**Product**

A boring machine for narrow reefs, with its supply lines. It stands in a mine drive and bores level or rising holes along a thin vein.

**Who needs it, and why**

- Mines with veins too thin for people to work in. Blasting a stope there removes mostly waste rock.
- Nobody may enter the hole. The operator stands clear of the machine.

**Targets**

- Hole diameter between 0.65 and 0.85 m, in rock of up to 300 MPa
- Slope from 0 to 40 degrees upward, reach 40 m
- 700 kN of push and 25 kNm at 15 rpm at the rock
- Course correction of at least 1 degree in any direction
- Mass with supply lines and first accessories no more than 14 t
- Nothing lifted in routine work above 500 kg, the limit of the mine's hoist

**Where it works**

- Drives 3.0 to 3.4 m between walls and 4.0 m high, with a rough rock floor
- Wet, gritty air and falling stones

**What it connects to**

- The mine's power pack: 420 bar at 60 l/min, 320 bar at 110 l/min, and 24 V
- The mine's suction plant, 0.5 bar below the mine's air, on a DN150 PN10 flange (EN 1092-1) that takes the cuttings away

**Volume and cost**

- Four machines a year
- Works cost aim: 650,000 euros each
- The first delivery needs only enough accessories for commissioning. The mine reorders the rest.

**Maker**

- A heavy steel fabricator with its own machine shop
- No money for casting patterns or forging dies
- Hydraulics and bearings are bought

The designer's answer:

**What the brief means in loads**

- The 700 kN reaction has to go into the rock of the drive.
- The string for 40 m weighs about 25 t. At 40 degrees it pulls back with 25 × 9.81 × sin 40° = 158 kN.

**Getting push and power to a face 40 m away**

1. **Drive in the hole, jacks in the drive.** A unit that grips the hole itself would need 700 / (2 × 0.3) = 1,170 kN on each of two pads, across a 720 mm shield that also holds the muck duct. A turning string could not carry steering lines and would grind along the wall. So a shielded unit with its own motors is pushed by pipes that don't turn. The gauge cutter runs at radius 378, which gives a 756 mm hole.

2. **Pipes of 750 mm.** Each weighs about 0.4 t, within the hoist's limit. Thrust passes from end face to end face. Two bars, 60 x 72 and 60 x 60, enter eyes in the pipe ahead, so a pipe fits one way round only. They carry the head's torque. One drop-in gate locks both bars and carries only pull. At 160 bar the outer thrust cylinders draw back with 2 × 7,245 mm² × 16 MPa = 232 kN; if play puts it all on one bar, its 36 x 60 neck sees 107 MPa, and S355 of 60 mm yields at 335.

3. **One unbroken line to the unit.** Hoses joined at every pipe would mean over fifty sets of couplings opened in grit. Instead, a chain with four hoses and a signal cable lies in a side channel of each pipe. Eleven turns at a mean radius of 603 mm hold 41.7 m. The drum is 2.03 m across and would block pipe loading on the frame, so it has its own skid.

**Fitting the stroke into a 3 m drive**

4. **Two thrust stages side by side.** A pipe needs 750 + 2 × 65 = 880 mm of room. A single cylinder for the 965 mm stroke would need a barrel well over 1 m long. Two outer cylinders (125 bore, 470 stroke) carry a middle one (180 bore, 495 stroke) in an 810 mm pack. The outer pair gives 2 × 12,272 mm² × 40 MPa = 982 kN.

5. **Tilt aimed by cylinders, held by bolts.** The bore lies 540 mm above the pivot, so thrust makes 700 × 0.54 = 378 kNm. The tilt cylinders give 225 kNm on their last stage. Two 50 mm bolts at 850 mm radius therefore take 222 kN each, 57 MPa in double shear. Bending governs: 222 × (40 + 4 × 3 + 2 × 40) / 8 = 3,663 kNmm, or 298 MPa. The bolts' steel isn't specified yet, and must yield well above this. Holes come every 5 degrees, and the legs set what lies between. The pin distance grows from 565 to 1,373 mm, so these cylinders are telescopic. One that stalls on its first stage at 320 bar pushes 272 kN, 61 mm out on its trunnion. An 80 mm trunnion would see 331 MPa, and S355 this thick yields at 295. So it measures 95 mm, and sees 198 MPa.

**Keeping the frame down**

6. **Braces to the rear wall, screw jacks to the bored wall.** The braces' 125 mm cylinders hold 393 kN each at 320 bar, against 350 needed. The jacks take the brace preload and the pull on the string.

7. **Rock bolts, because weight is not enough.** The level bore lies 820 mm above the braces: 700 × 0.82 = 574 kNm. Even the full 14 t gives only 14 × 9.81 × 0.85 = 117 kNm. Ignoring weight, each front leg lifts with 574 / 1.7 / 2 = 169 kN. A leg cylinder (150/125) pulls 173 kN at 320 bar. Four M20 rock bolts hold each foot.

**Cutting and steering**

8. **Three motors on one ring gear.** Each 32 cm³ motor gives 163 Nm at 320 bar. Through 15:1 and 82/18, three give 33 kNm before losses. At 15 rpm they use 98 of the 110 l/min. A row of 54 rollers takes the thrust, 13 kN each.

9. **Eight cutters, 35 to 56 mm apart.** Seven have a bought hot-work steel ring on a tough hub, so the hub is kept when its ring wears out. The gauge cutter carries carbide buttons.

10. **A gimbal behind the front shield.** One 90 mm cylinder per axis pushes 204 kN and pulls 153 kN on a 200 mm arm, so at least 30 kNm either way. Its ±6 mm allows the 1.5 degrees each way.

**Materials and making, for four a year**

The cost aim and the lack of patterns rule out castings. Structure is S355 plate, welded.

- Thin plate: laser-cut, then bent or rolled. Bend lines stay straight, and plates have 1 mm round them in a shell, with a few lands for the fitter to dress.
- Thick plate: plasma- or flame-cut. Seats, threads and pin holes are machined, many of them after welding.
- Cradle rails: milled while each side beam lies with its channel open upward, before the cradle is closed.
- Pins: turned from 42CrMo4. Drive pinions: hobbed and case-hardened 16MnCr5.
- Skid strips, gates and scoops: 450 HB wear steel. Slides: bronze, with screws sunk to the wear depth.
- Bought: cylinders, screw jacks, motors, slewing ring, bearings, seals, valves, chain and rotary union.

**Hoses and control**

- A twelve-section valve bank sits on the base's left side. Twin hoses run under the base.
- Drive oil goes through the reel's rotary union and the chain to a manifold in the rear shield.
- The operator carries a radio console on a strap, and stands clear of the machine and of hanging pipes. The model shows it 2 m beyond the pipe stack. The stop loop cuts the valve and steering coils, and check valves hold the cylinders.

**Assembly and service**

1. Weld the base, bore the pivot ears in line, and slide the braces in.
2. Weld the cradle. Slide carriage and thrust pack in from the rear, then close it with the end plate on eight M24.
3. Fit motors, gimbal, slewing ring and head to the shields. Lay the cutters in their forks.
4. Couple unit and cradle, and press in the pivot pins.
5. Fit the legs, outlet and clamp. Set up the reel and lay the lines.
6. In service, each cutter lifts out after two M12. The shields part at the gimbal's M20 screws.

**Check against the brief**

- Hole diameter: met, 756 mm within 650 to 850.
- Rock of 300 MPa: to be tested. The feed limits each cutter to 60 kN.
- Slope 0 to 40 degrees: met. The tilt cylinders reach from 555 to 1,386 mm, and 565 to 1,373 are needed.
- Reach 40 m: to be tested. At 40 degrees the way to the wall takes about 1 m more, so 40 m of chain on the drum would fall short by that much. The drum is wound full, with 41.7 m; the hanging loop is the reserve. The first winding has to show whether the chain's cross bars leave room for that much. Only five pipes come with the machine; about 48 more must be ordered.
- Push 700 kN: missed at the rock, since three of the eight cutters are tilted and all together may take only 60 × (5 + cos 15° + cos 35° + cos 55°) = 442 kN. The thrust cylinders do bring 700 to the head at the start: 980 kN less up to 27% slide friction leaves 715. With the full string at 40 degrees, its weight leaves about 557, less its friction in the hole. For the full 700, cutters for 60 × 700 / 442 = 95 kN each and stronger thrust cylinders have to be worked out, with what they ask of the frame. Question to the buyer: will 442 kN do in his rock?
- Torque 25 kNm at 15 rpm: to be tested. It needs 75% efficiency and full pressure through the long hoses, whose pressure loss has to be worked out first.
- Steering: met at the joint, 1.5 degrees against 1. How the course follows in rock is to be tested.
- Drive width: met. Jacks and braces span 2.8 to 3.59 m with the head level, and the drives have 3.0 to 3.4.
- Drive height: met. At 40 degrees the hole's upper edge meets the wall at 3.5 to 3.7 m of the 4.0, with the legs run in.
- Rough floor: the legs have 450 mm of stroke and the feet swing 5 degrees. Question to the buyer: how uneven is his floor?
- Wet grit: to be tested on seals and slides.
- Falling stones: not met yet. Nothing covers the valve bank and controller, which need a roof.
- Mass: 12.5 t estimated, before oil and loose hoses, to be weighed. Pipe about 0.4 t, to be weighed.
- Suction flange: met in its connecting sizes, DN150 PN10. Its plate is 20 mm, thinner than the standard's, which is enough for the 1.1 kN that 0.5 bar puts on it. Muck transport: to be tested.
- Oil and 24 V: missed until the couplings to the power pack are chosen. The valve bank, rotary union and controller suit the supply. Question to the buyer: which couplings does his power pack have?
- Cost: not costed, so the 650,000 euros aren't shown. Bought parts and shop hours have to be priced. Welded plate, bought hydraulics and one frame ring used in both shields serve it.

**Weak spots that stay open**

- The frame's safety depends on rock bolts set on site. The feed stays under 35 kN until they have been pull-tested. A leg's 173 kN proves hardly more than the 169 it must hold, so a hollow jack, which must come with the machine but isn't in the model yet, first pulls each bolt to 1.5 × 169 / 4 = 63 kN. The controller frees the feed only after the operator has confirmed this.
- At 40 degrees the head's lower edge meets the wall 756 × tan 40° = 634 mm before its upper edge. It must start slowly, with a feed still to be worked out from the side load on clamp and steering.
- The legs' tenons have 0.25 mm of play a side and may need hand fitting. The dummy saddle for welding the cheeks has to be toleranced to suit.

**Open points, not yet in the model that follows**

- These hold up its release: the roof over the valve bank, the tilt bolts' steel, the hollow jack, the long hoses' pressure loss, the feed for starting at a slope, the dummy saddle's tolerances, the costing, the buyer's answer on his floor, the buyer's answer on the push, with the cutters and cylinders that it may call for, and the first winding of the chain, whose hoses can't be lengthened later.
- The couplings to the power pack wait for the buyer's word. They are needed only for commissioning.
- The model's data still name 11.5 t as the mass, though its pieces add up to 12.5 t. Both are under 14 t, so this holds up nothing.

design.py (build123d, millimetres) builds the pieces and their assembly, and ends with product, the parts list, where each made piece names the folder of its shop programs. Its other words: bodies: what moves as one, the first standing still; joins: how the copies of a body hold; joints: a tree, each at 0 in the pose drawn; stops: copies that meet at the end of a range; loops: pins that close a linkage; couples: gears, screws, belts and cables; cables: drawn only; order: each copy with the way it comes from, and how far; show: about six seconds of the product at work; beside: lies by the product; yearly: how many are made in a year; spec: the ratings, loads, sizes and flows of such a product; drives: what moves each axis; tools: tool points with their payload. Part 1 of 7:

FILE: design.py
"""A jacking frame on four legs pushes a shielded boring unit into the wall of a mine drive."""

import math

from build123d import *


SIDES = (1, -1)  # right, left
PITCH = {3: 0.5, 6: 1, 8: 1.25, 10: 1.5, 12: 1.75, 16: 2, 20: 2.5, 24: 3}  # ISO metric coarse
TAP_DRILL = {3: 2.5, 6: 5, 8: 6.8, 10: 8.5, 12: 10.2, 16: 14, 20: 17.5, 24: 21}
CLEAR = {3: 3.4, 6: 6.6, 8: 9, 10: 11, 12: 13.5, 16: 17.5, 20: 22, 24: 25}  # ISO 273
PLAY, PRESS, LEAD = 0.1, 0.05, 1  # off a pin that runs; on a pin that is pressed; lead-in chamfer
HEAVY_PRESS, BUSH_PLAY = 0.07, 0.3  # on a pressed pin of 50 and more; off a pin whose two bushes lie far apart in a weldment
FIT, WELD_GAP, PLATE_PLAY = 0.1, 1, 0.8  # a side: where a piece is fitted and welded in; round a cut plate or a tube; along a pin through plate as rolled
LANDS, LAND_ARC = (40, 140, 220, 320), 3  # a plate touches its shell only on these, which the fitter dresses
COVER_GAP, COVER_GAP_ARC, COVER_SCREW_Z = 1, 0.2, 15  # round a rolled cover, along and in degrees; its screws from the joint
PEG_D, PEG_L, PEG_IN = 8, 24, 17  # a cover hangs on two dowels while its screws are out

# Pins, each held by a cap and a screw
PIN_D, PIN_HEAD_D, PIN_HEAD_T = 50, 70, 10
CAP_T, BIG_CAP_D, BIG_CAP_T = 8, 120, 12
SMALL_PIN_D, SMALL_HEAD_D, SMALL_HEAD_T = 40, 52, 6
SMALL_THREAD, PIN_THREAD, LARGE_THREAD = (8, 18), (12, 26), (20, 38)  # size, depth

# Feet
LEG_X, LEG_Y = 935, (0, 1700)
FOOT_T, FOOT_L, SKI_W, FOOT_TOP_W, FOOT_H = 10, 620, 460, 390, 100
SKI_R, SKI_LINE = 20, [(-385, 55), (-310, 5), (310, 5), (385, 55)]  # middle of the plate
FOOT_RIB_Y, FOOT_RIB_L = 75, (600, 540)
APRON_Y, APRON_LEAN, APRON_L, GUSSET_LEAN = 215, 20, (460, 380), 25
FOOT_PAD, FOOT_PAD_T, FOOT_PAD_CORNER, FOOT_TIE_X, FOOT_TIE_H = 290, 35, 35, 258, 25
FOOT_HOLE, FOOT_HOLE_D = (265, 135), 10
ROCK_BOLT, ROCK_BOLT_D, BOLT_POST_D = (148, 140), 22, 44  # four M20 rock bolts, set on site to a template, hold each foot down through posts at the pad's corners
BALL_D, BALL_Z, BALL_NECK_D, BALL_SWING, BALL_SOCKET_D, BALL_SCREW_R = 100, 112, 64, 5, 136, 52
FOOT_SEAT_Z, FOOT_SEAT_T, FOOT_SEAT_L, KEY_HOLE_D = 25, 30, 160, 24

# Legs
LEG_BORE, LEG_ROD, LEG_TUBE, LEG_GLAND = 150, 125, 176, 192
LEG_Z, LEG_GLAND_TOP, LEG_PISTON, LEG_RANGE = (590, 1165), 660, (690, 735), [-400, 50]
LEG_ROOM = (LEG_PISTON[0] - LEG_RANGE[1], LEG_PISTON[1] - LEG_RANGE[0])
SADDLE_X, SADDLE_Y, SADDLE_Z = (-50, 40), (60, 138), (680, 1125)
LEG_SCREW_Y, LEG_SCREW_Z, LEG_SCREW_SINK = 110, (780, 1040), 18
TENON, TENON_R, TENON_PLAY = (80, 30, 24), 8, 0.25  # round each screw a tenon of the cheek lies in the saddle, and takes lift and side load off it
LEG_VALVE_Z, LEG_VALVE = (735, 1055), (55, 60, 70)
CHEEK_T, BRACKET_TOP, BRACKET_BLOCK = 40, 1190, (60, 140)

# Base
BASE_Z, BASE_REAR, TOWER_Y = 920, -130, 1570
BRACE_X, TUNNEL_W, TUNNEL_H, WALL_T, LID_T = 655, 202, 302, 20, 40
BASE_H = TUNNEL_H + 2 * LID_T
BASE_BOTTOM, BASE_TOP = BASE_Z - BASE_H / 2, BASE_Z + BASE_H / 2
BASE_IN, BASE_OUT = BRACE_X - TUNNEL_W / 2 - WALL_T, BRACE_X + TUNNEL_W / 2 + WALL_T
BEAM_L, BEAM_FLOOR_L = TOWER_Y - BASE_REAR, 1250  # the floor ends short of the cylinder's ports
REAR_PLATE_T, NOTCH_X, NOTCH_Z = 45, (430, 240), 1005
TOWER_X, TOWER_TOP = (570, 835), 1520
TOWER_EDGE = [(1900, 1350), (1842, 1355), (1765, TOWER_TOP)]
TOWER_HOLE, TOWER_HOLE_D, SOCKET, SOCKET_D, SOCKET_L = (1690, 1427), 70, (1800, 1258), 60, 35
CROSS_TUBE = (100, 250, 16)
BASE_RING = (-415, 830)
PIVOT_Y, PIVOT_Z = 615, 1200
PIVOT_D, PIVOT_SEAT_D, PIVOT_BUSH_D, PIVOT_FILLET = 120, 130, 130, 2  # the pin is pressed into its ear
EAR_T, EAR_R, EAR_REAR, EAR_STEP, EAR_FRONT = 110, 140, 300, (390, 1300), 860
PIVOT_HEAD_D, PIVOT_HEAD_T, PIVOT_SCREW_R = 175, 15, 76  # three screws keep it from walking
PANEL_Y, PANEL_Z, PANEL = 825, 895, (1150, 300, 15)  # carries the controls

# Braces
BRACE_Y, BRACE_L, BRACE_BOX, BRACE_R = -600, 1200, (180, 280, 14), 20
BRACE_PAD_D, BRACE_PAD_T, BRACE_PAD_R = 340, 120, 12
STUD_R, STUD_SEAT_D, STUD_SEAT, STUD_D, STUD_SHANK, STUD_L, STUD_H, KNOCK_OUT_D = 122, 48, 8, 36, 24, 25, 18, 9
STRIP, STRIP_FROM, STRIP_X, STRIP_Y = (40, 8, 1050), 100, 50, 100  # they lie next to the beam's corners
STRIP_SCREW_Z, STRIP_WEAR = (45, 365, 685, 1005), 1.5  # their screws are sunk by what may wear
BRACE_BOSS_D, BRACE_BOSS_L, BRACE_BOSS_SUNK = 100, 30, 8
BRACE_PIN_AT, BRACE_ANCHOR_Y, BRACE_PISTON = 410, 1500, (600, 670)
BRACE_RANGE = [-440, 260]

# Stays: two screw jacks stand against the bored wall, in line with the braces, so that neither these nor a pull on the string bend the legs
STAY_PLATE_T, STAY_PLATE_TOP, STAY_FLANGE, STAY_SCREW, STAY_TUBE_D, STAY_L = 70, 995, (150, 30), 56, 124, 335
STAY_THREAD, STAY_COLLAR_D, STAY_COLLAR_Z, STAY_STROKE, STAY_HEAD, STAY_PAD = (90, 12), 100, (5, 20), 250, (120, 30), (140, 20)

# Cradle: y runs along the bore from the pivot, z is square to it
TILT, TILT_RANGE, AXIS_Z = 30, (0, 40), 540
SIDE_X, SIDE_T, CRADLE_REAR = 475, 40, -560
RAIL_W, RAIL_T, RAIL_BEVEL, CHANNEL = 100, 50, 15, 141
BEAM_HALF = CHANNEL / 2 + RAIL_T
END_PLATE_T, END_SCREW_X = 110, (400, 450)
END_THREAD, END_SEAT_D, END_SEAT = (24, 42), 40, 5  # its screws carry the whole thrust; their heads are sunk to swing past the base
HUB_D, HUB_L, SIDE_SOCKET, TILT_SENSOR = 180, 58, (567, 0), (400, 40)
COLLAR_Y, COLLAR_T, COLLAR_GAP = 1375, 35, 80  # of the yoke's plates and the bulkheads; these are welded on spacers that suit the lug as rolled
BULKHEAD_Y = (COLLAR_Y - COLLAR_GAP / 2 - COLLAR_T - PLATE_PLAY, COLLAR_Y + COLLAR_GAP / 2 + PLATE_PLAY)
HORN_TOP, BULKHEAD_HOLE_D, LOCK_HOSE, LOCK_HOSE_D, GROMMET_D = 430, 150, (457, 268), 10, 20
SHELF_Y, SHELF_FOOT_Y, SHELF_FOOT_T, SHELF_T, SHELF_IN = 1015, 880, 30, 100, 245
SHELF_HOLDS = [(440, 1050), (330, 1260)]
SHELF_Z = BEAM_HALF + SHELF_FOOT_T
SHELF_TOP = SHELF_Z + SHELF_T
PAWL, PAWL_R = (405, 1150), 50
PAWL_STOP = PAWL[1] + PAWL_R + PLAY  # the shut pawl's tail bears on this step of the side plate
HORN = [(1350, -BEAM_HALF), (1533, 38), (1460, HORN_TOP), (1300, HORN_TOP), (1265, 355, 60), (PAWL_STOP, 330), (PAWL_STOP, SHELF_TOP, 15), (SHELF_Y, SHELF_TOP), (SHELF_Y, SHELF_Z), (SHELF_FOOT_Y, SHELF_Z), (SHELF_FOOT_Y, BEAM_HALF)]
SEAT_R, SEAT_T, SEAT_L, SEAT_ARC = 372, 20, 160, 170
REST_R, REST_BAR_D, REST_BAR_L, REST_RAMP, REST_HOLE_D, REST_HALF = 363, 40, 300, 60, 60, 60  # a new pipe lies on two bars and on the crosshead
REST_BAR_Y = {1: 880, -1: 980}  # it is swung in level from the left, behind that side's bar and over the chain, until it meets the right one
TRUNNION, TRUNNION_D, TRUNNION_BOSS_D, DOUBLER_T, DOUBLER_R, DOUBLER_TAIL = (1330, 105), 95, 150, 40, 90, (1270, -50, 50)  # holds a cylinder that stalls on its first stage
TRUNNION_SPIGOT_D, TRUNNION_FILLET = 100, 3

# Tilt cylinders, telescopic inside their towers
TILT_X, TILT_FOOT, TILT_EYE_D, TILT_EYE_W = 700, (1750, 775), 170, 120
TILT_TUBES, TILT_CLOSED, TILT_STAGE, TILT_BARREL_END = (120, 104, 86, 68), 555, 277, 470

# Tilt locks: a bolt on the base enters a quadrant under each rail, and takes the thrust's moment off the cylinders
QUADRANT_R, QUADRANT_FROM, QUADRANT_STEP, QUADRANT_RIM, QUADRANT_ROOT, QUADRANT_WINDOW = 850, -22, 5, 45, (40, 660), (450, -380, 260)
QUADRANT_X, QUADRANT_T, FORK_T, FORK_GAP, FORK_NOSE, FORK_WINDOW_D = 425, 40, 40, 3, 62, 76
BOLT_D, BOLT_HOLE_D, BOLT_STROKE, BOLT_FLANGE, BOLT_SCREW, BOLT_BODY = 50, 52, 90, (100, 16), 36, (80, 200)

# Thrust cylinders: the outer two push the pack forward, the middle one the carriage
THRUST_Z, OUTER_X, THRUST_PIN_Y, ROD_LUG_T, ROD_EYE_W = 10, 189, -483, 30, 80
ROD_PIN_D, ROD_PIN_HEAD = 60, (80, PIN_HEAD_T)
ROD_LUG_HALF = 360  # the lugs run on toward the rails as ribs, and keep the end plate from prying at its screws
OUTER_CYLINDER, OUTER_Y = (152, 125, 80), (-218, 392)  # tube, bore, rod
MIDDLE_CYLINDER, MIDDLE_Y = (216, 180, 110), (-418, 232)
OUTER_RANGE, MIDDLE_RANGE = [-45, 425], [-70, 425]

# Carriage
SLIDE_X, SLIDE_Y, SLIDE_T = (300, 465), (-290, 440), 130
PAD, PAD_SCREW_X, PAD_SCREW_Y, PAD_POCKET, PAD_WEAR = (80, 20, 700), -15, (-280, 0, 280), 15, 3  # bronze pads in pockets, their screws sunk by what may wear
GREASE_X, GREASE_Y, GREASE_D, GREASE_GROOVE, GREASE_WAY_D = 20, 315, 6, 1.5, 8
GIB, GIB_Y, GIB_Z, GIB_SCREW_Y = (40, 14.5, 120), (-220, 370), 95, (-35, 35)  # bear on the upper rails' edges, and are faced to the measured gap
CUTTER_R = 10  # of the end mill that cuts the pockets
CROSSHEAD_T, CROSSHEAD_Z, CROSSHEAD_HOLE_D = 130, (-170, 140), 160
ROD_SPIGOT_D, ROD_PITCH, ROD_NUT = 64, 4, (95, 51)  # nut ISO 8673 M64 x 4
CARRIAGE_CHEEK_T, CHEEK_TOP, CHEEK_TAIL = 60, 335, 140
ADAPTER_Y, ADAPTER_T = 137, 110
THRUST_PLATE_T, THRUST_PLATE_Z, DECK_T, DECK_FOOT = 120, (125, 360), 20, -90
BOSS_R, BOSS_T, BOSS_L, BOSS_ARC = 128, 15, 170, (-100, 45)
RIB_X, RIB_T, FENDER_X, FENDER_T = -60, 30, 50, 45
ARM_BARREL_D, ARM_BARREL_WALL, ARM_BARREL_Y, ARM_BARREL_Z = 70, 15, (-100, ADAPTER_Y), 530
LINE_WAY = (150, 95, 180)  # the lines' opening: from the axis, its half height in the unit and in the adapter
GUIDE, GUIDE_R, GUIDE_T, GUIDE_END = (385, 250), (85, 285), 15, 450
GUIDE_BAR_D, GUIDE_HOLE_D, GUIDE_ROWS = 20, 16, (GUIDE_R[0] + 20, GUIDE_R[1] - 22)
GUIDE_BARS = [(GUIDE_ROWS[0], a) for a in range(207, 283, 15)] + [(GUIDE_ROWS[1], a) for a in (211, 221, 231, 241)]
GUIDE_HOLES = [(GUIDE_ROWS[1], a) for a in (251, 261, 271)] + [(GUIDE_ROWS[0], 192)]
SHOE_T, SHOE_ARC = 3, (204, 285)  # lies on the inner row of bars; the chain is drawn round it

# Suction, DN150
DUCT_D, DUCT_WALL, ELBOW_R, OUTLET_Y, OUTLET_X = 168, 8, 152, -83, 440
DUCT_FLANGE_D, DUCT_FLANGE_T, DUCT_SCREW_R, DUCT_SCREWS = 244, 10, 108, (0, 180, 270)
GASKET_T, GASKET_GAP = 8, 6  # on the rear end of each duct of the string
HOSE_FLANGE_D, HOSE_FLANGE_T, HOSE_FLANGE_PCD, HOSE_D = 285, 20, 240, 180  # EN 1092-1 DN150 PN10

# Clamp
CLAMP_PIN, STRAP_PIN = (520, 558), (325, 893)
CLAMP_PORTS, CLAMP_PORT_D = (95, 225), 16
CLAMP_EAR_R, LINER_R, LINER_ARC, LINER_LIP, CLAMP_RANGE = 60, 377, (-70, 52), 25, [-0.9, 0.7]
YOKE_TOP, YOKE_COVER_T, YOKE_COVER_R, YOKE_FOOT = 1015, 10, 20, 640
YOKE_BACK = [(265, YOKE_TOP), (-320, YOKE_TOP), (-448, 898), (-490, YOKE_FOOT + 20)]
YOKE_RING_X = 215
STRAP_W, STRAP_T, CLAMP_HEAD = 100, 25, (84, PIN_HEAD_T)

# String locks
PAWL_T, PAWL_LIFT, PAWL_POST_D, PAWL_SWING = 30, 40, 50, 31
POST_SPIGOT_D, POST_SPIGOT_L, POST_COLLAR_D = 80, 95, 90
PAWL_NOSE, PAWL_TAIL, PAWL_DRIVE, LOCK_ANCHOR = (-95, 122), (185, -90), (-62, 42), (340, 1045)
LOCK_PIN_D, LOCK_PIN_L, LOCK_LIFT = 12, (40, 30), 21

# Boring unit and pipes: z runs along the bore, x is up; angles count from the top toward the right
SHIELD_R, SHIELD_T = 360, 20
SHIELD_IN = SHIELD_R - SHIELD_T
UNIT_REAR = ADAPTER_Y + ADAPTER_T
JOINT, SHIELD_SEAM, NOSE_Z, SHIELD_END, SHIELD_LIFT_Z = (697, 727), 1122, 1640, 1700, 1207
WEAR_STRIP, STRIP_RAMP = (50, 10), 60  # its ends are mitred, and ride into the seat
REAR_STRIPS, REAR_STRIP_Z = (-163, -118, -51, -17, 17, 51, 118, 163), (UNIT_REAR + 5, 680)
FRONT_STRIPS, FRONT_STRIP_Z = (-163, -118, -58, -17, 17, 58, 118, 163), (740, 1640)
LATCH_W, LATCH_FROM, LATCH_EYE_AT, LATCH_ARC, BLOCK_T = 124, 150, 240, 10.7, 50
LATCH_RECESS, LATCH_POCKET = (185, 90, 3), (295, 60)  # from, width, depth
COUPLINGS = [(60, 72), (60, 60)]  # the upper and the lower bar enter the eyes ahead of them, one way round only, and pass the head's torque
COUPLING_R, COUPLING_OUT, COUPLING_LEAD, COUPLING_PLAY = 8, 65, 5, 1
GROOVE_Z, GROOVE_DEPTH = (28, 47), 12  # behind each rear plate one gate drops into these grooves of both bars, and only pulls
GATE_Z, GATE_T, GATE_W, GATE_STRAP, GATE_LIFT, GATE_PLAY, GATE_LEAD, GATE_EYE = 30.5, 15, 120, 18, 70, 2, 6, (306, 30)
GATE_TAPER, GATE_TONGUE_W, GATE_ARC, KEEPER_Z, KEEPER_T = (255, 275), 96, 9.7, 46.5, 8
END_T, ACCESS, ACCESS_D = 30, (-200, 128), 110
LOCK_Z = (55, 180)
LOCK_WINDOWS = [(123, 143, *LOCK_Z), (217, 237, *LOCK_Z)]  # from angle, to angle, from z, to z
HATCH_ARC, HATCH_L, HATCH_SCREWS, HATCH_PEG = (250, 301), 297, (257, 292), 298  # over the unit's node
LATCH_WINDOWS = [*((a - LATCH_ARC, a + LATCH_ARC, 0, END_T) for a in (0, 180)), (-GATE_ARC, GATE_ARC, 0, BLOCK_T)]  # the last passes the gate
REAR_WINDOWS = [*LATCH_WINDOWS, (62, 112, 0, 85), *LOCK_WINDOWS, (*HATCH_ARC, 0, HATCH_L)]
PIPE_L, PIPE_T, PIPE_Y, PIPE_X, PIPE_PITCH = 750, 15, 440, -2465, 740
PIPE_SEAM, PIPE_LIFT_Z, PIPE_COVER_T, PIPE_PEG = 17, (110, 640), 8, 58
PIPE_DUCTS, PIPE_VENT, PIPE_VENT_D, PIPE_CHANNEL, PIPE_CHANNEL_T = ((0, 0), (0, -190)), (-160, -165), 90, 185, 10
PIPE_STRIPS, COVER_STRIP, PIPE_STRIP_Z = (-118, -62, -17, 58, 163), 118, (100, 690)
PIPE_NOTCH, PIPE_OPENING, PIPE_EARS, PIPE_EAR_L, PIPE_COVER_SCREWS = 165, (62.5, LOCK_WINDOWS[0][0]), (49, 131), LOCK_Z[0], (53, 126)  # the chain is laid in under a cover
NOTCH_LEAD = (270, 35)  # from, degrees: the notch's lower edge flares, to find the chain
PIPE_ARC, SHOULDER_ARC = (PIPE_OPENING[1], PIPE_SEAM + 360), (PIPE_SEAM, PIPE_OPENING[0])
PIPE_WINDOWS = [*LATCH_WINDOWS, *((a - LATCH_ARC, a + LATCH_ARC, PIPE_L - BLOCK_T, PIPE_L) for a in (0, 180)), (90, *LOCK_WINDOWS[0][1:]), LOCK_WINDOWS[1]]
PIPE_WINDOWS += [(*ear, z, z + PIPE_EAR_L) for ear in ((PIPE_EARS[0], 90), (90, PIPE_EARS[1])) for z in (0, PIPE_L - PIPE_EAR_L)]

# Steering
GIMBAL_Z, GIMBAL_T, GIMBAL_FACE, GIMBAL_BORE_R, STEER_SWING = 670, 150, 230, 145, 1.5
GIMBAL_PIN_D, GIMBAL_BUSH_D, GIMBAL_FLANGE_D, GIMBAL_FLANGE_T, GIMBAL_LUG_T, GIMBAL_LUG_W = 90, 100, 112, 5, 45, 146
LUG_SCREW_X, LUG_THREAD, LUG_KEY_D = 52, (20, 35), 45  # the shields part at these screws
FRAME_R, FRAME_T, FRAME_GAP = 255, 60, 100
GIMBAL_FLATS = 2 * (FRAME_R - 2 * GIMBAL_FLANGE_T - 2 * PLAY)
SPIGOT_R, SPIGOT_T, SPIGOT_L, SEAM_RING_W = 317, 15, 90, 20
STEER_ARM, STEER_PIN, STEER_L, STEER_LUG_T, STEER_EYE_R, STEER_FORK_W = 200, 115, 205, 30, 36, 90
STEER_ANCHOR_T, STEER_ANCHOR_R = 60, 35  # the anchor's arm is rounded into its web, behind the barrel
REAR_DUCT_END, FRONT_DUCT_Z, DUCT_NOSE_END, SLEEVE_Z, SLEEVE_D = 610, (730, 1525), 1730, (565, 775), 190

# Main drive
BULKHEAD_Z, DRIVE_PLATE_T, REGISTER = 1485, 60, 4
MODULE, PINION_TEETH, RING_TEETH, TOOTH_SHIFT, BACKLASH = 6, 18, 82, 0.3, 0.4
DRIVE_R = MODULE * (RING_TEETH - PINION_TEETH) / 2
DRIVE_ANGLES, DRIVE_SCREW_R, DRIVE_SCREWS, DRIVE_PILOT_D = (90, 210, 330), 82, (80, 105, 130, 230, 255, 280), 140
GEARBOX, MOTOR, DRIVE_NECK, DRIVE_COLLAR_D = (186, 230), (130, 170), (120, 84), 70
SPLINES, SPLINE_MINOR, SPLINE_MAJOR, SPLINE_W = 8, 46, 54, 9  # ISO 14, 8 x 46 x 54
PINION_Z, PINION_W = 1580, 65
RACE_R, SLEW_OUT_R, SLEW_OUTER_Z, SLEW_INNER_Z, SLEW_SCREW_R, HEAD_SCREW_R = 294, 335, 1642, (1585, 1670), 318, 276
THRUST_ROLLER_D, THRUST_ROW, THRUST_RACE_R = 25, (261, 291), 258  # rollers behind the inner ring take the thrust; the balls round it take side load and pull
MAIN_SEAL_Z, MAIN_SEAL_D, DUCT_SEAL_Z, DUCT_SEAL_D, DUCT_PILOT_D = (1645, 1667), 690, (1690, 1710), 200, 194
GREASE_PORT, LUBRICATOR, LUBRICATOR_AT = (0, -150), (60, 110), (0, -290)  # fresh grease keeps grit out of the seals

# Cutterhead
BACK_R, BACK_T, CHAMBER, FACE_T, HEAD_RING_R, HEAD_RING_T = 342, 40, 75, 40, 325, 10
DOWEL_D, DOWEL_L, DOWEL_IN, DOWEL_SLOT_L = 16, 60, 25, 18  # two centre the head on the slewing ring, one of them in a slot that points at the other
DOWEL_ANGLES = (45, 225)
FACE_Z = SLEW_INNER_Z[1] + BACK_T + CHAMBER + FACE_T
SKIRT_R, SKIRT_T, SKIRT_Z, SKIRT_LANDS = 352, 20, (1705, 1890), (95, 190, 320)
HEAD_RIBS, HEAD_RIB_T, HEAD_RIB_FROM, HEAD_ACCESS_D = (0, 90, 180, 270), 20, 110, 34
BUCKETS = [(9, 7, 322), (140, 15, 250)]  # angle, half width in degrees, inner radius
SCOOP, SCOOP_R = (20, 56, 115), 295
DISC_R, GAUGE_R, CUTTER_AXIS = 80, 105, 100
TIP = CUTTER_AXIS + DISC_R
# The cutters are so spaced that their side forces cancel, and their moments nearly
FACE_CUTTERS = [(50, 40), (106, 220), (158, 140), (209, 0), (258, 95)]  # track, angle
RIM_CUTTERS = [(302, 263, 15, 173, DISC_R), (343, 218, 35, 143, DISC_R), (378, 50, 55, 105, GAUGE_R)]  # track, angle, tilt, height of the tip, radius
RIM_FEET = [(185, 325, -FACE_T), (195, 310, -FACE_T), (150, 250, -FACE_T - CHAMBER)]  # their pedestals are let through the face: heel, toe, height of the foot
GAUGE_NOTCH = (RIM_CUTTERS[2][1], 22, 198)
SKIRT_WINDOWS = [(a - w, a + w, z, SKIRT_Z[1] - SKIRT_Z[0]) for a, w, z in [*((a, w, 85) for a, w, _ in BUCKETS), (*GAUGE_NOTCH[:2], 115), (RIM_CUTTERS[1][1], 9, 130)]]
PEDESTAL_T, PEDESTAL_TOP, PEDESTAL_IN, PEDESTAL_ROOM, PEDESTAL_R, PEDESTAL_FACED, PEDESTAL_THREAD = 80, 4, 44.5, 5, 25, 40, (12, 26)
CUTTER_HALF, CUTTER_SHAFT_D, CUTTER_END_D, CUTTER_FLAT, CUTTER_SCREW = 72, 50, 44, 16, 59  # along a cutter, sizes count from its blade
CUTTER_COLLAR_D, CUTTER_COLLAR, CUTTER_THREAD, CUTTER_HUB_R, CUTTER_SEAL_Z = 62, 46, (48, 1.5), 52, (28, 42)
BLADE_SEAT_D, BLADE_HALF, HUB_SHOULDER_R = 105, 17, 58  # the ring is shrunk on a tough hub, between a shoulder and a split retainer
RETAINER_D, RETAINER_T, RETAINER_PLAY, RETAINER_GROOVE, RETAINER_FLAT = 120, 5, 0.3, (100, 5.5), 48  # a flat keeps it from spinning and wearing its groove
FORK_PLAY, NUT_ROOM, SPACER_D, SPACER_HALF = 0.5, 1, 60, 4  # a side between a shaft's shoulders and its fork; beyond the nut, for the bearings' tolerance
CUTTER_BEARING_D, CUTTER_BEARING_Z, CUTTER_CUP = 80, (3, 27), 19  # taper roller bearings 33010, back to back

# Reel: in each side's own axes z runs outward from the drum's middle
REEL = (3740, 560, 1050)
CORE_R, CORE_T, DRUM_HALF, DISC_T, FLANGE_R, WHEEL_T = 300, 6, 245, 5, 970, 20
CORE_WINDOW, REEL_PORTS, REEL_PORT_D = (76, 135, DRUM_HALF - 130, DRUM_HALF + 130), (100, 50, 0, -50, -100), 36  # each line leaves the shaft by a hole of its own, and is coupled through the window
STEM_END, PORT_R, PORT_THREAD, PORT_L, PORT_TIP, HOSE_BEND = -130, 28, (27, 2), 15, 90, 120  # the union's drilled stem lies in the shaft
WHEEL_Z = DRUM_HALF + DISC_T
HOOP_D, HOOP_WALL, HOOP_Z, WOUND_R = 44, 3, 252, 900
WHEEL_RINGS, WHEEL_HUB_R, SPOKE_W, SPOKE_FROM, WHEEL_SECTOR = ((490, 560), (705, 725), (900, FLANGE_R)), 140, 30, 15, (77, 203)
SECTOR_T = 15
REEL_SHAFT_D, REEL_SHAFT_BORE, REEL_JOURNAL_D, REEL_SHAFT_HALF = 110, 70, 100, 335
UNION_SEAT, UNION_PINS = (74, 42), [(-43.5, 0), (43.5, 0)]  # bored in the shaft's ends; two pins of the rotor drive it
REEL_GEAR_TEETH, REEL_PINION_TEETH, REEL_GEAR_T, REEL_GEAR_BORE_R = 186, 21, 25, 495
REEL_MOTOR_AT = MODULE * (REEL_GEAR_TEETH + REEL_PINION_TEETH) / 2 + 1  # room for the welded ring's run-out
SKID_L, SKID_W, SKID_BEAM, SKID_T, SKID_R, FORK_POCKET = 1800, 800, (100, 90), 5, 8, (370, 530, 25)
STRUT_ANGLE, STRUT, STRUT_WALL, STRUT_Z, STRUT_TOP = 36, 80, 5, 350, 595
STRUT_FOOT = (REEL[2] - SKID_BEAM[1]) / math.cos(math.radians(STRUT_ANGLE))
STRUT_HEAD, STRUT_PLATE, STRUT_SCREWS = (150, 110, 20), (130, 165, 15), [(x, y) for x in (-42, 42) for y in (50, 135)]
STRUT_BOLTS = [(x, STRUT_Z + z) for x in (-58, 58) for z in (-38, 40)]
HUB_PLATE_Z, HUB_PLATE_T, HUB_PLATE_R, HUB_ARM_W = 325, 20, 300, 160
REEL_BEARING_D, REEL_BEARING_T, REEL_BEARING_PCD = 270, 50, 220
COVER_R, COVER_T, COVER_HOLE_R, COVER_SLOT, COVER_NOTCH, COVER_POST_R, COVER_POST_L = 640, 3, 200, (210, 370), (210, 515), 260, 17
COVER_RIM_R, COVER_RIM_ARC = 615, (-42, 222)
COVER_EAR, COVER_EAR_Y, COVER_LUG_T, EAR_SCREWS = (80, 130), (-560, -645, -695), 15, [(x, y) for x in (92, 118) for y in (-658, -682)]
GUARD_R, GUARD_T, GUARD_GAP, GUARD_ARC, GUARD_LAP = (80, 95), (30, 20), 6, 14, 100  # round the pinion, and over the mesh
SPIDER_R, SPIDER_T, SPIDER_POST_L, SPIDER_ANGLES, SPIDER_RING, UNION_D, POST_D = 172, 8, 40, (75, 195, 315), (148, 6), 125, 24
REEL_BEAM_Y, REEL_BEAM_H, TIE_AT, TIE_D, SPLICE_X, EYE_AT, RING_AT = -815, 100, 1075, 50, -500, 850, 1140
SPLICE_Y, EYE_PAD, KICK_PLATE_H, KICK_PLATE_Z, MOTOR_FOOT, MOTOR_GUSSET_H = -760, (170, 60, 8), 60, 315, (90, 25), 140
MOTOR_PLATE, REEL_MOTOR, REEL_MOTOR_PCD, REEL_PILOT_D, REEL_MOTOR_SHAFT_D, REEL_KEY = (190, 225), (105, 195), 135, 100, 40, (12, 3.3)  # key DIN 6885 12 x 8

# Energy chain: two strands of links, with the hoses between them
LINK, LINK_PITCH, LINK_BALL, LINK_STEM, LINK_BARB, LINK_EDGE, STRAND_GAP, SECTION_LINKS = (54, 62, 55), 70, 22, 9, 0.6, 10, 260, 10
ROPE_D, ROPE_WAY_D, ROPE_FLARE = 5, 6, (13, 17)  # the links are threaded on a steel rope, which takes the pull
CHAIN_Y, CHAIN_END_L, CHAIN_FLANGE, CHAIN_SCREW_X = 243, 45, (94, 16), 37  # its ends on the unit's rear plate
CHAIN_R, CHAIN_IN_GUIDE, CHAIN_AT_DRUM = 150, 4, 14  # its bend in the guide; links that lie there, and between the drum's flanges
STRANDS = [  # the near and the far one, as they hang
    [(710, 420, 1700), (1030, 410, 1510), (1215, 400, 1285), (1345, 370, 1035), (1465, 300, 720), (1570, 235, 400), (1660, 190, 170), (1810, 170, 55), (2040, 180, 45), (2270, 220, 55), (2430, 290, 160), (2530, 360, 335), (2580, 405, 590), (2640, 430, 850), (2760, 430, 1200), (2905, 430, 1490)],
    [(680, 550, 1495), (880, 570, 1310), (1037, 580, 1120), (1160, 570, 900), (1290, 540, 605), (1490, 500, 285), (1660, 470, 120), (1900, 460, 50), (2200, 490, 55), (2410, 570, 135), (2520, 650, 330), (2580, 685, 620), (2640, 690, 850), (2760, 690, 1200), (2905, 690, 1490)],
]
SUCTION_HOSE = [(700, 273, 1635), (900, 255, 1470), (1055, 190, 1145), (1170, 90, 715), (1290, 0, 330), (1520, -120, 110), (2000, -350, 92), (2630, -366, 92), (3490, -218, 92), (4130, -149, 92), (4900, -100, 92)]
# Place across the chain, at the manifold, diameter: steering pressure DN10, drive DN19, case drain, drive DN19, signal. The drive's compact spiral hose bends to R120
LINES = [(82, 185, 20, "#a03020 rubber"), (52, 215, 28, "black rubber"), (0, 215, 32, "#1d5a8c rubber"), (-52, 215, 28, "black rubber"), (-82, 185, 14, "black rubber")]
LINE_BEND, HOSE_LANE = 160, 120  # round the guide; from the axis, through the gimbal

# Controls
NODE, NODE_WALL, NODE_LID_T, NODE_EAR, NODE_POST = (170, 110, 55), 5, 5, 95, 12
BOARD, BOARD_HOLES = (130, 84, 1.6), [(x, y) for x in (-60, 60) for y in (-37, 37)]
VALVE_BANK, VALVE_BANK_AT, VALVE_SECTIONS, NODE_AT, CONTROLLER, CONTROLLER_AT, STOP_AT = (560, 150, 110), -275, 12, 150, (170, 150, 50), 385, 535
MANIFOLD, MANIFOLD_FROM, MANIFOLD_R, MANIFOLD_STEP, UNIT_NODE_AT = (260, 120), 105, 248, 50, -160
SENSOR, SENSOR_EAR, LEVEL_AT, GYRO_AT = (50, 35), 34, (170, 112), (180, -112)
PANEL_HOLES = {
    10: [(VALVE_BANK_AT + x, y) for x in (-262, 262) for y in (-50, 50)],
    6: [(NODE_AT + x, 0) for x in (-NODE_EAR, NODE_EAR)] + [(CONTROLLER_AT + x, 0) for x in (-NODE_EAR, NODE_EAR)] + [(STOP_AT, y) for y in (-50, 50)] + [(LEVEL_AT[0] + x, LEVEL_AT[1]) for x in (-SENSOR_EAR, SENSOR_EAR)],
}
CONSOLE, CONSOLE_AT = (330, 280, 130), (-5750, 815)  # clear of the machine and of hanging pipes


def sin(degrees):
    return math.sin(math.radians(degrees))


def cos(degrees):
    return math.cos(math.radians(degrees))


def polar(radius, degrees, about=(0, 0)):
    return about[0] + radius * cos(degrees), about[1] + radius * sin(degrees)


def frame(origin=(0, 0, 0), z=(0, 0, 1), x=None):
    """A place whose z and x point as given."""
    return Location(Plane(origin, x_dir=x, z_dir=z))


def outline(*corners, mode=Mode.ADD):
    """A polygon in the open sketch; a third number rounds its corner."""
    face = Face(Wire.make_polygon([c[:2] for c in corners]))
    for x, y, radius in (c for c in corners if len(c) == 3):
        face = face.fillet_2d(radius, [face.vertices().sort_by_distance((x, y, 0))[0]])
    add(face, mode=mode)


def band(x0, x1, y0, y1, mode=Mode.ADD):
    """A rectangle from edge to edge."""
    outline((x0, y0), (x1, y0), (x1, y1), (x0, y1), mode=mode)


def discs(diameter, spots, mode=Mode.ADD):
    with Locations(*spots):
        Circle(diameter / 2, mode=mode)


def holes(diameter, spots=((0, 0),)):
    discs(diameter, spots, Mode.SUBTRACT)


def lobe(a, radius_a, b, radius_b):
    """Two circles and the web between their tangents."""
    way = math.degrees(math.atan2(b[1] - a[1], b[0] - a[0]))
    spread = math.degrees(math.acos((radius_a - radius_b) / math.dist(a, b)))
    discs(2 * radius_a, [a])
    discs(2 * radius_b, [b])
    outline(polar(radius_a, way - spread, a), polar(radius_b, way - spread, b), polar(radius_b, way + spread, b), polar(radius_a, way + spread, a))


def sector(inner, outer, start, end, about=(0, 0), mode=Mode.ADD):
    """Part of a ring."""
    arcs = [Edge.make_three_point_arc(*(polar(r, a, about) for a in (start, (start + end) / 2, end))) for r in (inner, outer)]
    ends = [Edge.make_line(polar(inner, a, about), polar(outer, a, about)) for a in (start, end)]
    add(Face(Wire([arcs[0], ends[1], arcs[1], ends[0]])), mode=mode)


def shell_disc(radius, lands=LANDS):
    """A plate that is welded into a rolled shell of this bore."""
    Circle(radius - WELD_GAP)
    for angle in lands:
        sector(radius - 2 * WELD_GAP, radius - FIT, angle - LAND_ARC, angle + LAND_ARC)


def tube_holes(diameter, spots=((0, 0),)):
    """With room for a tube as it comes; three flats, which the fitter dresses, centre it."""
    hole = Circle(diameter / 2 + WELD_GAP, mode=Mode.PRIVATE) & RegularPolygon(diameter / 2 + FIT, 3, major_radius=False, mode=Mode.PRIVATE)
    with Locations(*spots):
        add(hole, mode=Mode.SUBTRACT)


def folded(line, thickness, radius):
    """The edge of a bent plate, from the corners of its middle line."""
    points, sides = [complex(*p) for p in line], ([], [])
    ways = [(b - a) / abs(b - a) for a, b in zip(points, points[1:])]
    for point, before, after in zip(points, ways[:1] + ways, ways + ways[-1:]):
        turn = after / before
        for side, way in zip(sides, SIDES):
            corner = point + way * thickness * 0.5j * (before + after) / (1 + turn.real)
            side.append((corner.real, corner.imag, *([radius + thickness * (turn.imag * way < 0)] if abs(turn.imag) > 1e-6 else [])))
    outline(*sides[0], *sides[1][::-1])


def teeth(count, shift, tip, root, thinner, fillet_at=None):
    """Involute teeth of 20 degrees between two radii, with a tooth on +x. fillet_at: the root fillet's middle, as height and degrees, and its end."""
    base = MODULE * count / 2 * cos(20)
    involute = lambda r: math.degrees(math.sqrt(max(r * r / base**2 - 1, 0)) - math.acos(min(base / r, 1)))
    half = math.degrees((math.pi / 2 + 2 * shift * sin(20) / cos(20) - thinner / MODULE) / count) + involute(MODULE * count / 2)
    low = max(root, base)
    radii, edges = [low + (tip - low) * f for f in (0, 0.15, 0.35, 0.65, 1)], []
    for middle in (360 * k / count for k in range(count)):
        rise, fall = ([polar(r, middle + way * (half - involute(r))) for r in radii] for way in (-1, 1))
        foot = half - involute(low)
        flanks = (0, 2) if count < 30 else (0,)
        for flank in (rise, fall):
            edges += [Edge.make_three_point_arc(*(flank[k:k + 3] if count < 30 else flank[::2])) for k in flanks]
        if root < base:  # the fillet that the hob leaves
            edges += [Edge.make_three_point_arc(polar(low, middle + way * foot), polar(root + fillet_at[0], middle + way * (foot + fillet_at[1])), polar(root, middle + way * (foot + fillet_at[2]))) for way in SIDES]
            foot += fillet_at[2]
        edges.append(Edge.make_three_point_arc(rise[-1], polar(tip, middle), fall[-1]))
        edges.append(Edge.make_three_point_arc(polar(root, middle + foot), polar(root, middle + 180 / count), polar(root, middle + 360 / count - foot)))
    return Face(Wire(edges))


def round_bar(diameter, start, end, places=(Location(),), mode=Mode.ADD):
    """A cylinder along each place's z."""
    with Locations(*(at * Pos(0, 0, (start + end) / 2) for at in places)):
        Cylinder(diameter / 2, abs(end - start), mode=mode)


def bore(diameter, start, end, places=(Location(),)):
    round_bar(diameter, start, end, places, Mode.SUBTRACT)


def block(x, y, z, mode=Mode.ADD):
    """A box from face to face."""
    with Locations(tuple((a + b) / 2 for a, b in (x, y, z))):
        Box(*(abs(b - a) for a, b in (x, y, z)), mode=mode)


def blind(diameter, depth, places):
    """A drilled hole with its point, down from each place."""
    bore(diameter, -depth, 0, places)
    with Locations(*(at * Location((0, 0, -depth), (180, 0, 0)) for at in places)):
        Cone(diameter / 2, 0, diameter / 2 * sin(31) / cos(31), align=(Align.CENTER, Align.CENTER, Align.MIN), mode=Mode.SUBTRACT)


def tapped(size, depth, places):
    """A blind thread, drilled three pitches deeper."""
    blind(TAP_DRILL[size], depth + 3 * PITCH[size], places)
    bore(size, -depth, 0, places)


def radial(radius, angles, heights):
    """Places on a shell, with z outward."""
    return [frame((*polar(radius, a), z), (cos(a), sin(a), 0)) for a in angles for z in heights]


def on_face(spots, z=0):
    return [Pos(x, y, z) for x, y in spots]


def ring_of(radius, angles):
    return [polar(radius, a) for a in angles]


def half_section(profile):
    """The sketch of a turned piece, from its corners (radius, z)."""
    with BuildSketch(Plane.XZ) as half:
        outline(*profile)
    return half.sketch


X, Y, Z = Vector(1, 0, 0), Vector(0, 1, 0), Vector(0, 0, 1)
ALONG_X, ALONG_Y = frame(z=X), frame(z=Y)


# ---------------------------------------------------------------- kinds of piece that recur


def flat(x, y, thickness):
    """A plain rectangle of plate."""
    with BuildPart() as plate:
        with BuildSketch():
            band(*x, *y)
        extrude(amount=thickness)
    return plate.part


def pipe(diameter, wall, length):
    with BuildPart() as tube:
        with BuildSketch():
            Circle(diameter / 2)
            if wall:
                holes(diameter - 2 * wall)
        extrude(amount=length)
    return tube.part


def box_section(width, height, wall, radius):
    with BuildSketch() as section:
        RectangleRounded(width, height, radius)
        RectangleRounded(width - 2 * wall, height - 2 * wall, radius - wall, mode=Mode.SUBTRACT)
    return section.sketch


def rolled(inner, thickness, length, windows=(), arc=None):
    """A rolled shell, or the part of one between two angles; a window is (from angle, to angle, from z, to z)."""
    with BuildPart() as shell:
        with BuildSketch():
            if arc:
                sector(inner, inner + thickness, *arc)
            else:
                Circle(inner + thickness)
                holes(2 * inner)
        extrude(amount=length)
        for start, end, low, high in windows:
            with BuildSketch(Plane.XY.offset(low)):
                sector(inner - 5, inner + thickness + 5, start, end)
            extrude(amount=high - low, mode=Mode.SUBTRACT)
    return shell.part


def turned(profile):
    with BuildPart() as piece:
        revolve(half_section(profile), Axis.Z)
    return piece.part


def sleeve(inner, outer, ends):
    """A bought bush, seal or hose, by its diameters."""
    return turned([(inner / 2, ends[0]), (outer / 2, ends[0]), (outer / 2, ends[1]), (inner / 2, ends[1])])


def pin_profile(grip, diameter=PIN_D, head=(PIN_HEAD_D, PIN_HEAD_T)):
    """The head stands on z = 0, the shank points down."""
    r, big = (diameter - PLAY) / 2, head[0] / 2
    return [(0, -grip), (r - LEAD, -grip), (r, LEAD - grip), (r, 0), (big, 0), (big, head[1] - 2), (big - 2, head[1]), (0, head[1])]


def headed_pin(grip, diameter=PIN_D, head=(PIN_HEAD_D, PIN_HEAD_T), thread=PIN_THREAD):
    with BuildPart() as pin:
        revolve(half_section(pin_profile(grip, diameter, head)), Axis.Z)
        tapped(*thread, [frame((0, 0, -grip), (0, 0, -1))])
    return pin.part


def cap_profile(diameter, thickness, screw):
    return [(CLEAR[screw] / 2, 0), (diameter / 2, 0), (diameter / 2, thickness - 1.5), (diameter / 2 - 1.5, thickness), (CLEAR[screw] / 2, thickness)]


def make_pin_cap():
    return turned(cap_profile(PIN_HEAD_D, CAP_T, 12))


def make_large_cap():
    return turned(cap_profile(BIG_CAP_D, BIG_CAP_T, 20))


def make_small_cap():
    return turned(cap_profile(SMALL_HEAD_D, SMALL_HEAD_T, 8))


# ---------------------------------------------------------------- standard parts
# Screws are of grade 10.9, those of the cradle's end plate and the slewing ring 12.9. All get threadlocker. The end plate's are preloaded to 220 to 290 kN, by torque and angle.


def hex_screw(size, length):
    """ISO 4017"""
    flats, height = {8: (13, 5.3), 10: (16, 6.4), 12: (18, 7.5), 16: (24, 10), 20: (30, 12.5)}[size]
    with BuildPart() as screw:
        with BuildSketch():
            RegularPolygon(flats / 2, 6, major_radius=False)
        extrude(amount=height)
        round_bar(size, -length, 0)
    return screw.part


def socket_screw(size, length):
    """ISO 4762"""
    head, key = {3: (5.5, 2.5), 6: (10, 5), 8: (13, 6), 10: (16, 8), 12: (18, 10), 16: (24, 14), 20: (30, 17), 24: (36, 19)}[size]
    with BuildPart() as screw:
        round_bar(head, 0, size)
        round_bar(size, -length, 0)
        with BuildSketch(Plane.XY.offset(size)):
            RegularPolygon(key / 2, 6, major_radius=False)
        extrude(amount=-0.55 * size, mode=Mode.SUBTRACT)
    return screw.part


SUNK_HEAD = {8: 17.92, 10: 22.4}  # ISO 10642


def sunk_screw(size, length):
    key, deep = {8: (5, 3.5), 10: (6, 4.4)}[size]
    with BuildPart() as screw:
        revolve(half_section([(0, -length), (size / 2, -length), (size / 2, (size - SUNK_HEAD[size]) / 2), (SUNK_HEAD[size] / 2, 0), (0, 0)]), Axis.Z)
        with BuildSketch():
            RegularPolygon(key / 2, 6, major_radius=False)
        extrude(amount=-deep, mode=Mode.SUBTRACT)
    return screw.part


def countersunk(size, places, depth, sunk=0):
    with Locations(*places):
        CounterSinkHole(CLEAR[size] / 2, SUNK_HEAD[size] / 2 + sunk, depth, 90)


def dowel(diameter, length):
    """ISO 2338"""
    with BuildPart() as pin:
        round_bar(diameter, 0, length)
        chamfer(pin.edges().filter_by(GeomType.CIRCLE), diameter / 10)
    return pin.part


def hex_nut(size, flats, height):
    """ISO 4032, ISO 8673"""
    with BuildPart() as nut:
        with BuildSketch():
            RegularPolygon(flats / 2, 6, major_radius=False)
            holes(size)
        extrude(amount=height)
    return nut.part


def make_grease_nipple():
    """DIN 71412 A, M6"""
    with BuildPart() as nipple:
        with BuildSketch():
            RegularPolygon(3.5, 6, major_radius=False)
        extrude(amount=3)
        revolve(half_section([(0, -5.5), (3, -5.5), (3, 3), (2.45, 4.4), (2.45, 5.8), (3.25, 6.8), (3.25, 7.9), (1.6, 10.5), (0, 10.5)]), Axis.Z)
    return nipple.part


def shoulder_screw(length):
    """ISO 7379 12, M10; the shoulder ends at z = 0."""
    with BuildPart() as screw:
        round_bar(10, -16, 0)
        round_bar(LOCK_PIN_D - 0.04, 0, length)
        round_bar(18, length, length + 9)
        with BuildSketch(Plane.XY.offset(length + 9)):
            RegularPolygon(3, 6, major_radius=False)
        extrude(amount=-5, mode=Mode.SUBTRACT)
    return screw.part

def lashing_ring(swing):
    """The block is welded on; the ring is swung up from +y by so many degrees."""
    with BuildPart() as ring:
        plane = Plane((0, 0, 22), x_dir=X, z_dir=(0, -sin(swing), cos(swing)))
        with BuildLine(plane) as middle:
            FilletPolyline((-36, 0), (36, 0), (36, 105), (-36, 105), radius=35, close=True)
        with BuildSketch(Plane(plane.from_local_coords((36, 50)), z_dir=plane.y_dir)):
            Circle(11)
        sweep(path=middle.wire())
        with BuildSketch(Plane.YZ):
            outline((-32, 0), (32, 0), (24, 46, 18), (-24, 46, 18))
        extrude(amount=24, both=True)
    return ring.part


def eye(diameter, width, pin, z, way, fork=0):
    """A cylinder's eye or fork about y, with the neck that joins it on the side named by way."""
    across, neck = [Pos(0, 0, z) * ALONG_Y], (width if fork else min(width, diameter)) / 2 - 1
    round_bar(diameter, -width / 2, width / 2, across)
    block((-0.35 * diameter, 0.35 * diameter), (-neck, neck), (z, z + way * (diameter / 2 + 12)))
    bore(pin, -width, width, across)
    if fork:
        block((-diameter, diameter), (-fork / 2, fork / 2), (z - diameter / 2 - 3, z + diameter / 2 + 3), Mode.SUBTRACT)


def cylinder_barrel(sizes, start, end, piston, stroke, mount):
    """Tube, bore and rod along z, with the eye at the origin; the piston stops at both ends of its stroke."""
    tube, inside, rod = sizes
    with BuildPart() as barrel:
        round_bar(tube, start, end)
        chamfer(barrel.edges().filter_by(GeomType.CIRCLE), tube / 40)
        eye(*mount[:3], 0, 1, *mount[3:])
        bore(inside, piston[0] + stroke[0], piston[1] + stroke[1])
        bore(rod + PLAY, piston[1], end)
    return barrel.part


def cylinder_rod(sizes, piston, length, mount):
    """Piston and rod, with the eye at z = length."""
    _, inside, rod = sizes
    with BuildPart() as ram:
        round_bar(inside - PLAY, *piston)
        round_bar(rod, piston[0], length - mount[0] / 2 - 4)
        eye(*mount[:3], length, -1, *mount[3:])
    return ram.part


# ---------------------------------------------------------------- feet and legs

APRON_H = (FOOT_H - FOOT_T - FOOT_T * sin(APRON_LEAN)) / cos(APRON_LEAN)
FOOT_TOP = FOOT_H + FOOT_T
ROCK_BOLTS = [(x * ROCK_BOLT[0], y * ROCK_BOLT[1]) for x in SIDES for y in SIDES]
BALL_SCREWS, BALL_SOCKET_Z = ring_of(BALL_SCREW_R, range(45, 405, 90)), (FOOT_SEAT_Z + FOOT_SEAT_T, FOOT_TOP + FOOT_PAD_T)
RIB_GAP = FOOT_RIB_Y - FOOT_T / 2 - FIT  # half the room between the ribs
LEG_SCREWS = [frame((SADDLE_X[1], y * LEG_SCREW_Y, z), (1, 0, 0)) for y in SIDES for z in LEG_SCREW_Z]


def make_ski():
    with BuildPart() as ski:
        with BuildSketch(Plane.XZ):
            folded(SKI_LINE, FOOT_T, SKI_R)
        extrude(amount=SKI_W / 2, both=True)
        bore(KEY_HOLE_D, 0, FOOT_T, on_face(BALL_SCREWS))  # for the socket's screws
        bore(ROCK_BOLT_D, 0, FOOT_T, on_face(ROCK_BOLTS))
    return ski.part


def trapezoid(lengths, height):
    with BuildPart() as plate:
        with BuildSketch():
            outline((-lengths[0] / 2, 0), (lengths[0] / 2, 0), (lengths[1] / 2, height), (-lengths[1] / 2, height))
        extrude(amount=FOOT_T)
    return plate.part


def make_foot_rib():
    return trapezoid(FOOT_RIB_L, FOOT_H - FOOT_T)


def make_foot_apron():
    return trapezoid(APRON_L, APRON_H)


def make_foot_gusset():
    """Closes an apron's end, as far as the rib."""
    with BuildPart() as gusset:
        with BuildSketch():
            rib, rise = FOOT_RIB_Y + FOOT_T / 2, (FOOT_T * sin(GUSSET_LEAN), FOOT_H - FOOT_T)
            low, high = (APRON_Y - FOOT_T * cos(APRON_LEAN) - z * sin(APRON_LEAN) / cos(APRON_LEAN) for z in rise)
            height = (rise[1] - rise[0]) / cos(GUSSET_LEAN)
            outline((rib, 0), (low, 0), (high, height), (rib, height))
        extrude(amount=FOOT_T)
    return gusset.part


def make_foot_tie():
    return flat((-RIB_GAP, RIB_GAP), (FOOT_H - FOOT_TIE_H, FOOT_H), FOOT_T)


def make_foot_seat():
    """Lies between the ribs, and carries the ball's socket."""
    with BuildPart() as seat:
        with BuildSketch():
            Rectangle(FOOT_SEAT_L, 2 * RIB_GAP)
            holes(CLEAR[12], BALL_SCREWS)
        extrude(amount=FOOT_SEAT_T)
    return seat.part


def make_bolt_post():
    return pipe(BOLT_POST_D, (BOLT_POST_D - ROCK_BOLT_D) / 2, FOOT_H - FOOT_T)


def make_foot_top():
    with BuildPart() as top:
        with BuildSketch():
            RectangleRounded(FOOT_L, FOOT_TOP_W, 10)
            holes(BALL_SOCKET_D + 2)
            holes(ROCK_BOLT_D, ROCK_BOLTS)
            holes(FOOT_HOLE_D, [(x * FOOT_HOLE[0], y * FOOT_HOLE[1]) for x in SIDES for y in SIDES])
        extrude(amount=FOOT_T)
    return top.part


def make_foot_pad():
    with BuildPart() as pad:
        with BuildSketch() as plan:
            Rectangle(FOOT_PAD, FOOT_PAD)
            chamfer(plan.vertices(), FOOT_PAD_CORNER)
            holes(BALL_SOCKET_D + 2)
        extrude(amount=FOOT_PAD_T)
    return pad.part


def make_leg_barrel():
    with BuildPart() as barrel:
        round_bar(LEG_TUBE, *LEG_Z)
        round_bar(LEG_GLAND, LEG_Z[0], LEG_GLAND_TOP)
        for side in SIDES:
            block(SADDLE_X, [side * y for y in SADDLE_Y], SADDLE_Z)
        bore(LEG_BORE, *LEG_ROOM)
        bore(LEG_ROD + PLAY, LEG_Z[0], LEG_ROOM[0])
        with BuildSketch(Plane.YZ.offset(SADDLE_X[0])):
            with Locations(*((side * LEG_SCREW_Y, z) for side in SIDES for z in LEG_SCREW_Z)):
                RectangleRounded(TENON[1] + 2 * TENON_PLAY, TENON[0] + 2 * TENON_PLAY, TENON_R)
        extrude(amount=TENON[2] + 1, mode=Mode.SUBTRACT)
        bore(CLEAR[16], SADDLE_X[0] - SADDLE_X[1], 0, LEG_SCREWS)
        bore(26, -LEG_SCREW_SINK, 0, LEG_SCREWS)
    return barrel.part


def make_leg_valve():
    """Two check valve blocks on the ports, and the pipe between them."""
    with BuildPart() as valve:
        for z in LEG_VALVE_Z:
            block((LEG_TUBE / 2 - 8, LEG_TUBE / 2 - 8 + LEG_VALVE[0]), (-LEG_VALVE[1] / 2, LEG_VALVE[1] / 2), (z - LEG_VALVE[2] / 2, z + LEG_VALVE[2] / 2))
        round_bar(18, *LEG_VALVE_Z, [Pos(LEG_TUBE / 2 + 24, 0)])
        bore(LEG_TUBE, *LEG_Z)
    return valve.part


def make_leg_rod():
    with BuildPart() as rod:
        shoulder = BALL_SOCKET_Z[1] + 10
        revolve(half_section([(0, BALL_Z), (BALL_NECK_D / 2, BALL_Z), (BALL_NECK_D / 2, shoulder), (BALL_D / 2, shoulder), (LEG_ROD / 2, shoulder + 20), (LEG_ROD / 2, LEG_PISTON[0]), (0, LEG_PISTON[0])]), Axis.Z)
        with Locations((0, 0, BALL_Z)):
            Sphere(BALL_D / 2)
        round_bar(LEG_BORE - PLAY, *LEG_PISTON)
    return rod.part


def make_leg_socket():
    """Is closed round the rod's ball, and both pushes and pulls."""
    with BuildPart() as socket:
        round_bar(BALL_SOCKET_D, *BALL_SOCKET_Z)
        with Locations((0, 0, BALL_Z)):
            Sphere((BALL_D + PLAY) / 2, mode=Mode.SUBTRACT)
        bore(12, 0, 24, on_face(BALL_SCREWS, BALL_SOCKET_Z[0]))
    return socket.part


def cheek_outline(root):
    with BuildSketch() as plan:
        outline((root - LEG_X, BASE_BOTTOM), (SADDLE_X[0], BASE_BOTTOM), (SADDLE_X[0], SADDLE_Z[1]), (SADDLE_X[1], SADDLE_Z[1]), (SADDLE_X[1], SADDLE_Z[1] + 20), (-15, BRACKET_TOP), (root - LEG_X, BRACKET_TOP))
    return plan.sketch


def leg_cheek(root):
    """Its hook lies on the leg's saddle, and carries the base. Each pair is welded on while it is screwed to a dummy saddle."""
    plan = cheek_outline(root)
    with BuildPart() as cheek:
        extrude(plan, amount=CHEEK_T)
        with BuildSketch(Plane.YZ.offset(SADDLE_X[0])):
            with Locations(*((z, CHEEK_T / 2) for z in LEG_SCREW_Z)):
                RectangleRounded(*TENON[:2], TENON_R)
        extrude(amount=TENON[2])
        tapped(16, 36, [frame((SADDLE_X[0] + TENON[2], z, CHEEK_T / 2), X) for z in LEG_SCREW_Z])
    return cheek.part


def make_rear_leg_cheek():
    return leg_cheek(BASE_OUT)


def make_front_leg_cheek():
    return leg_cheek(TOWER_X[1])
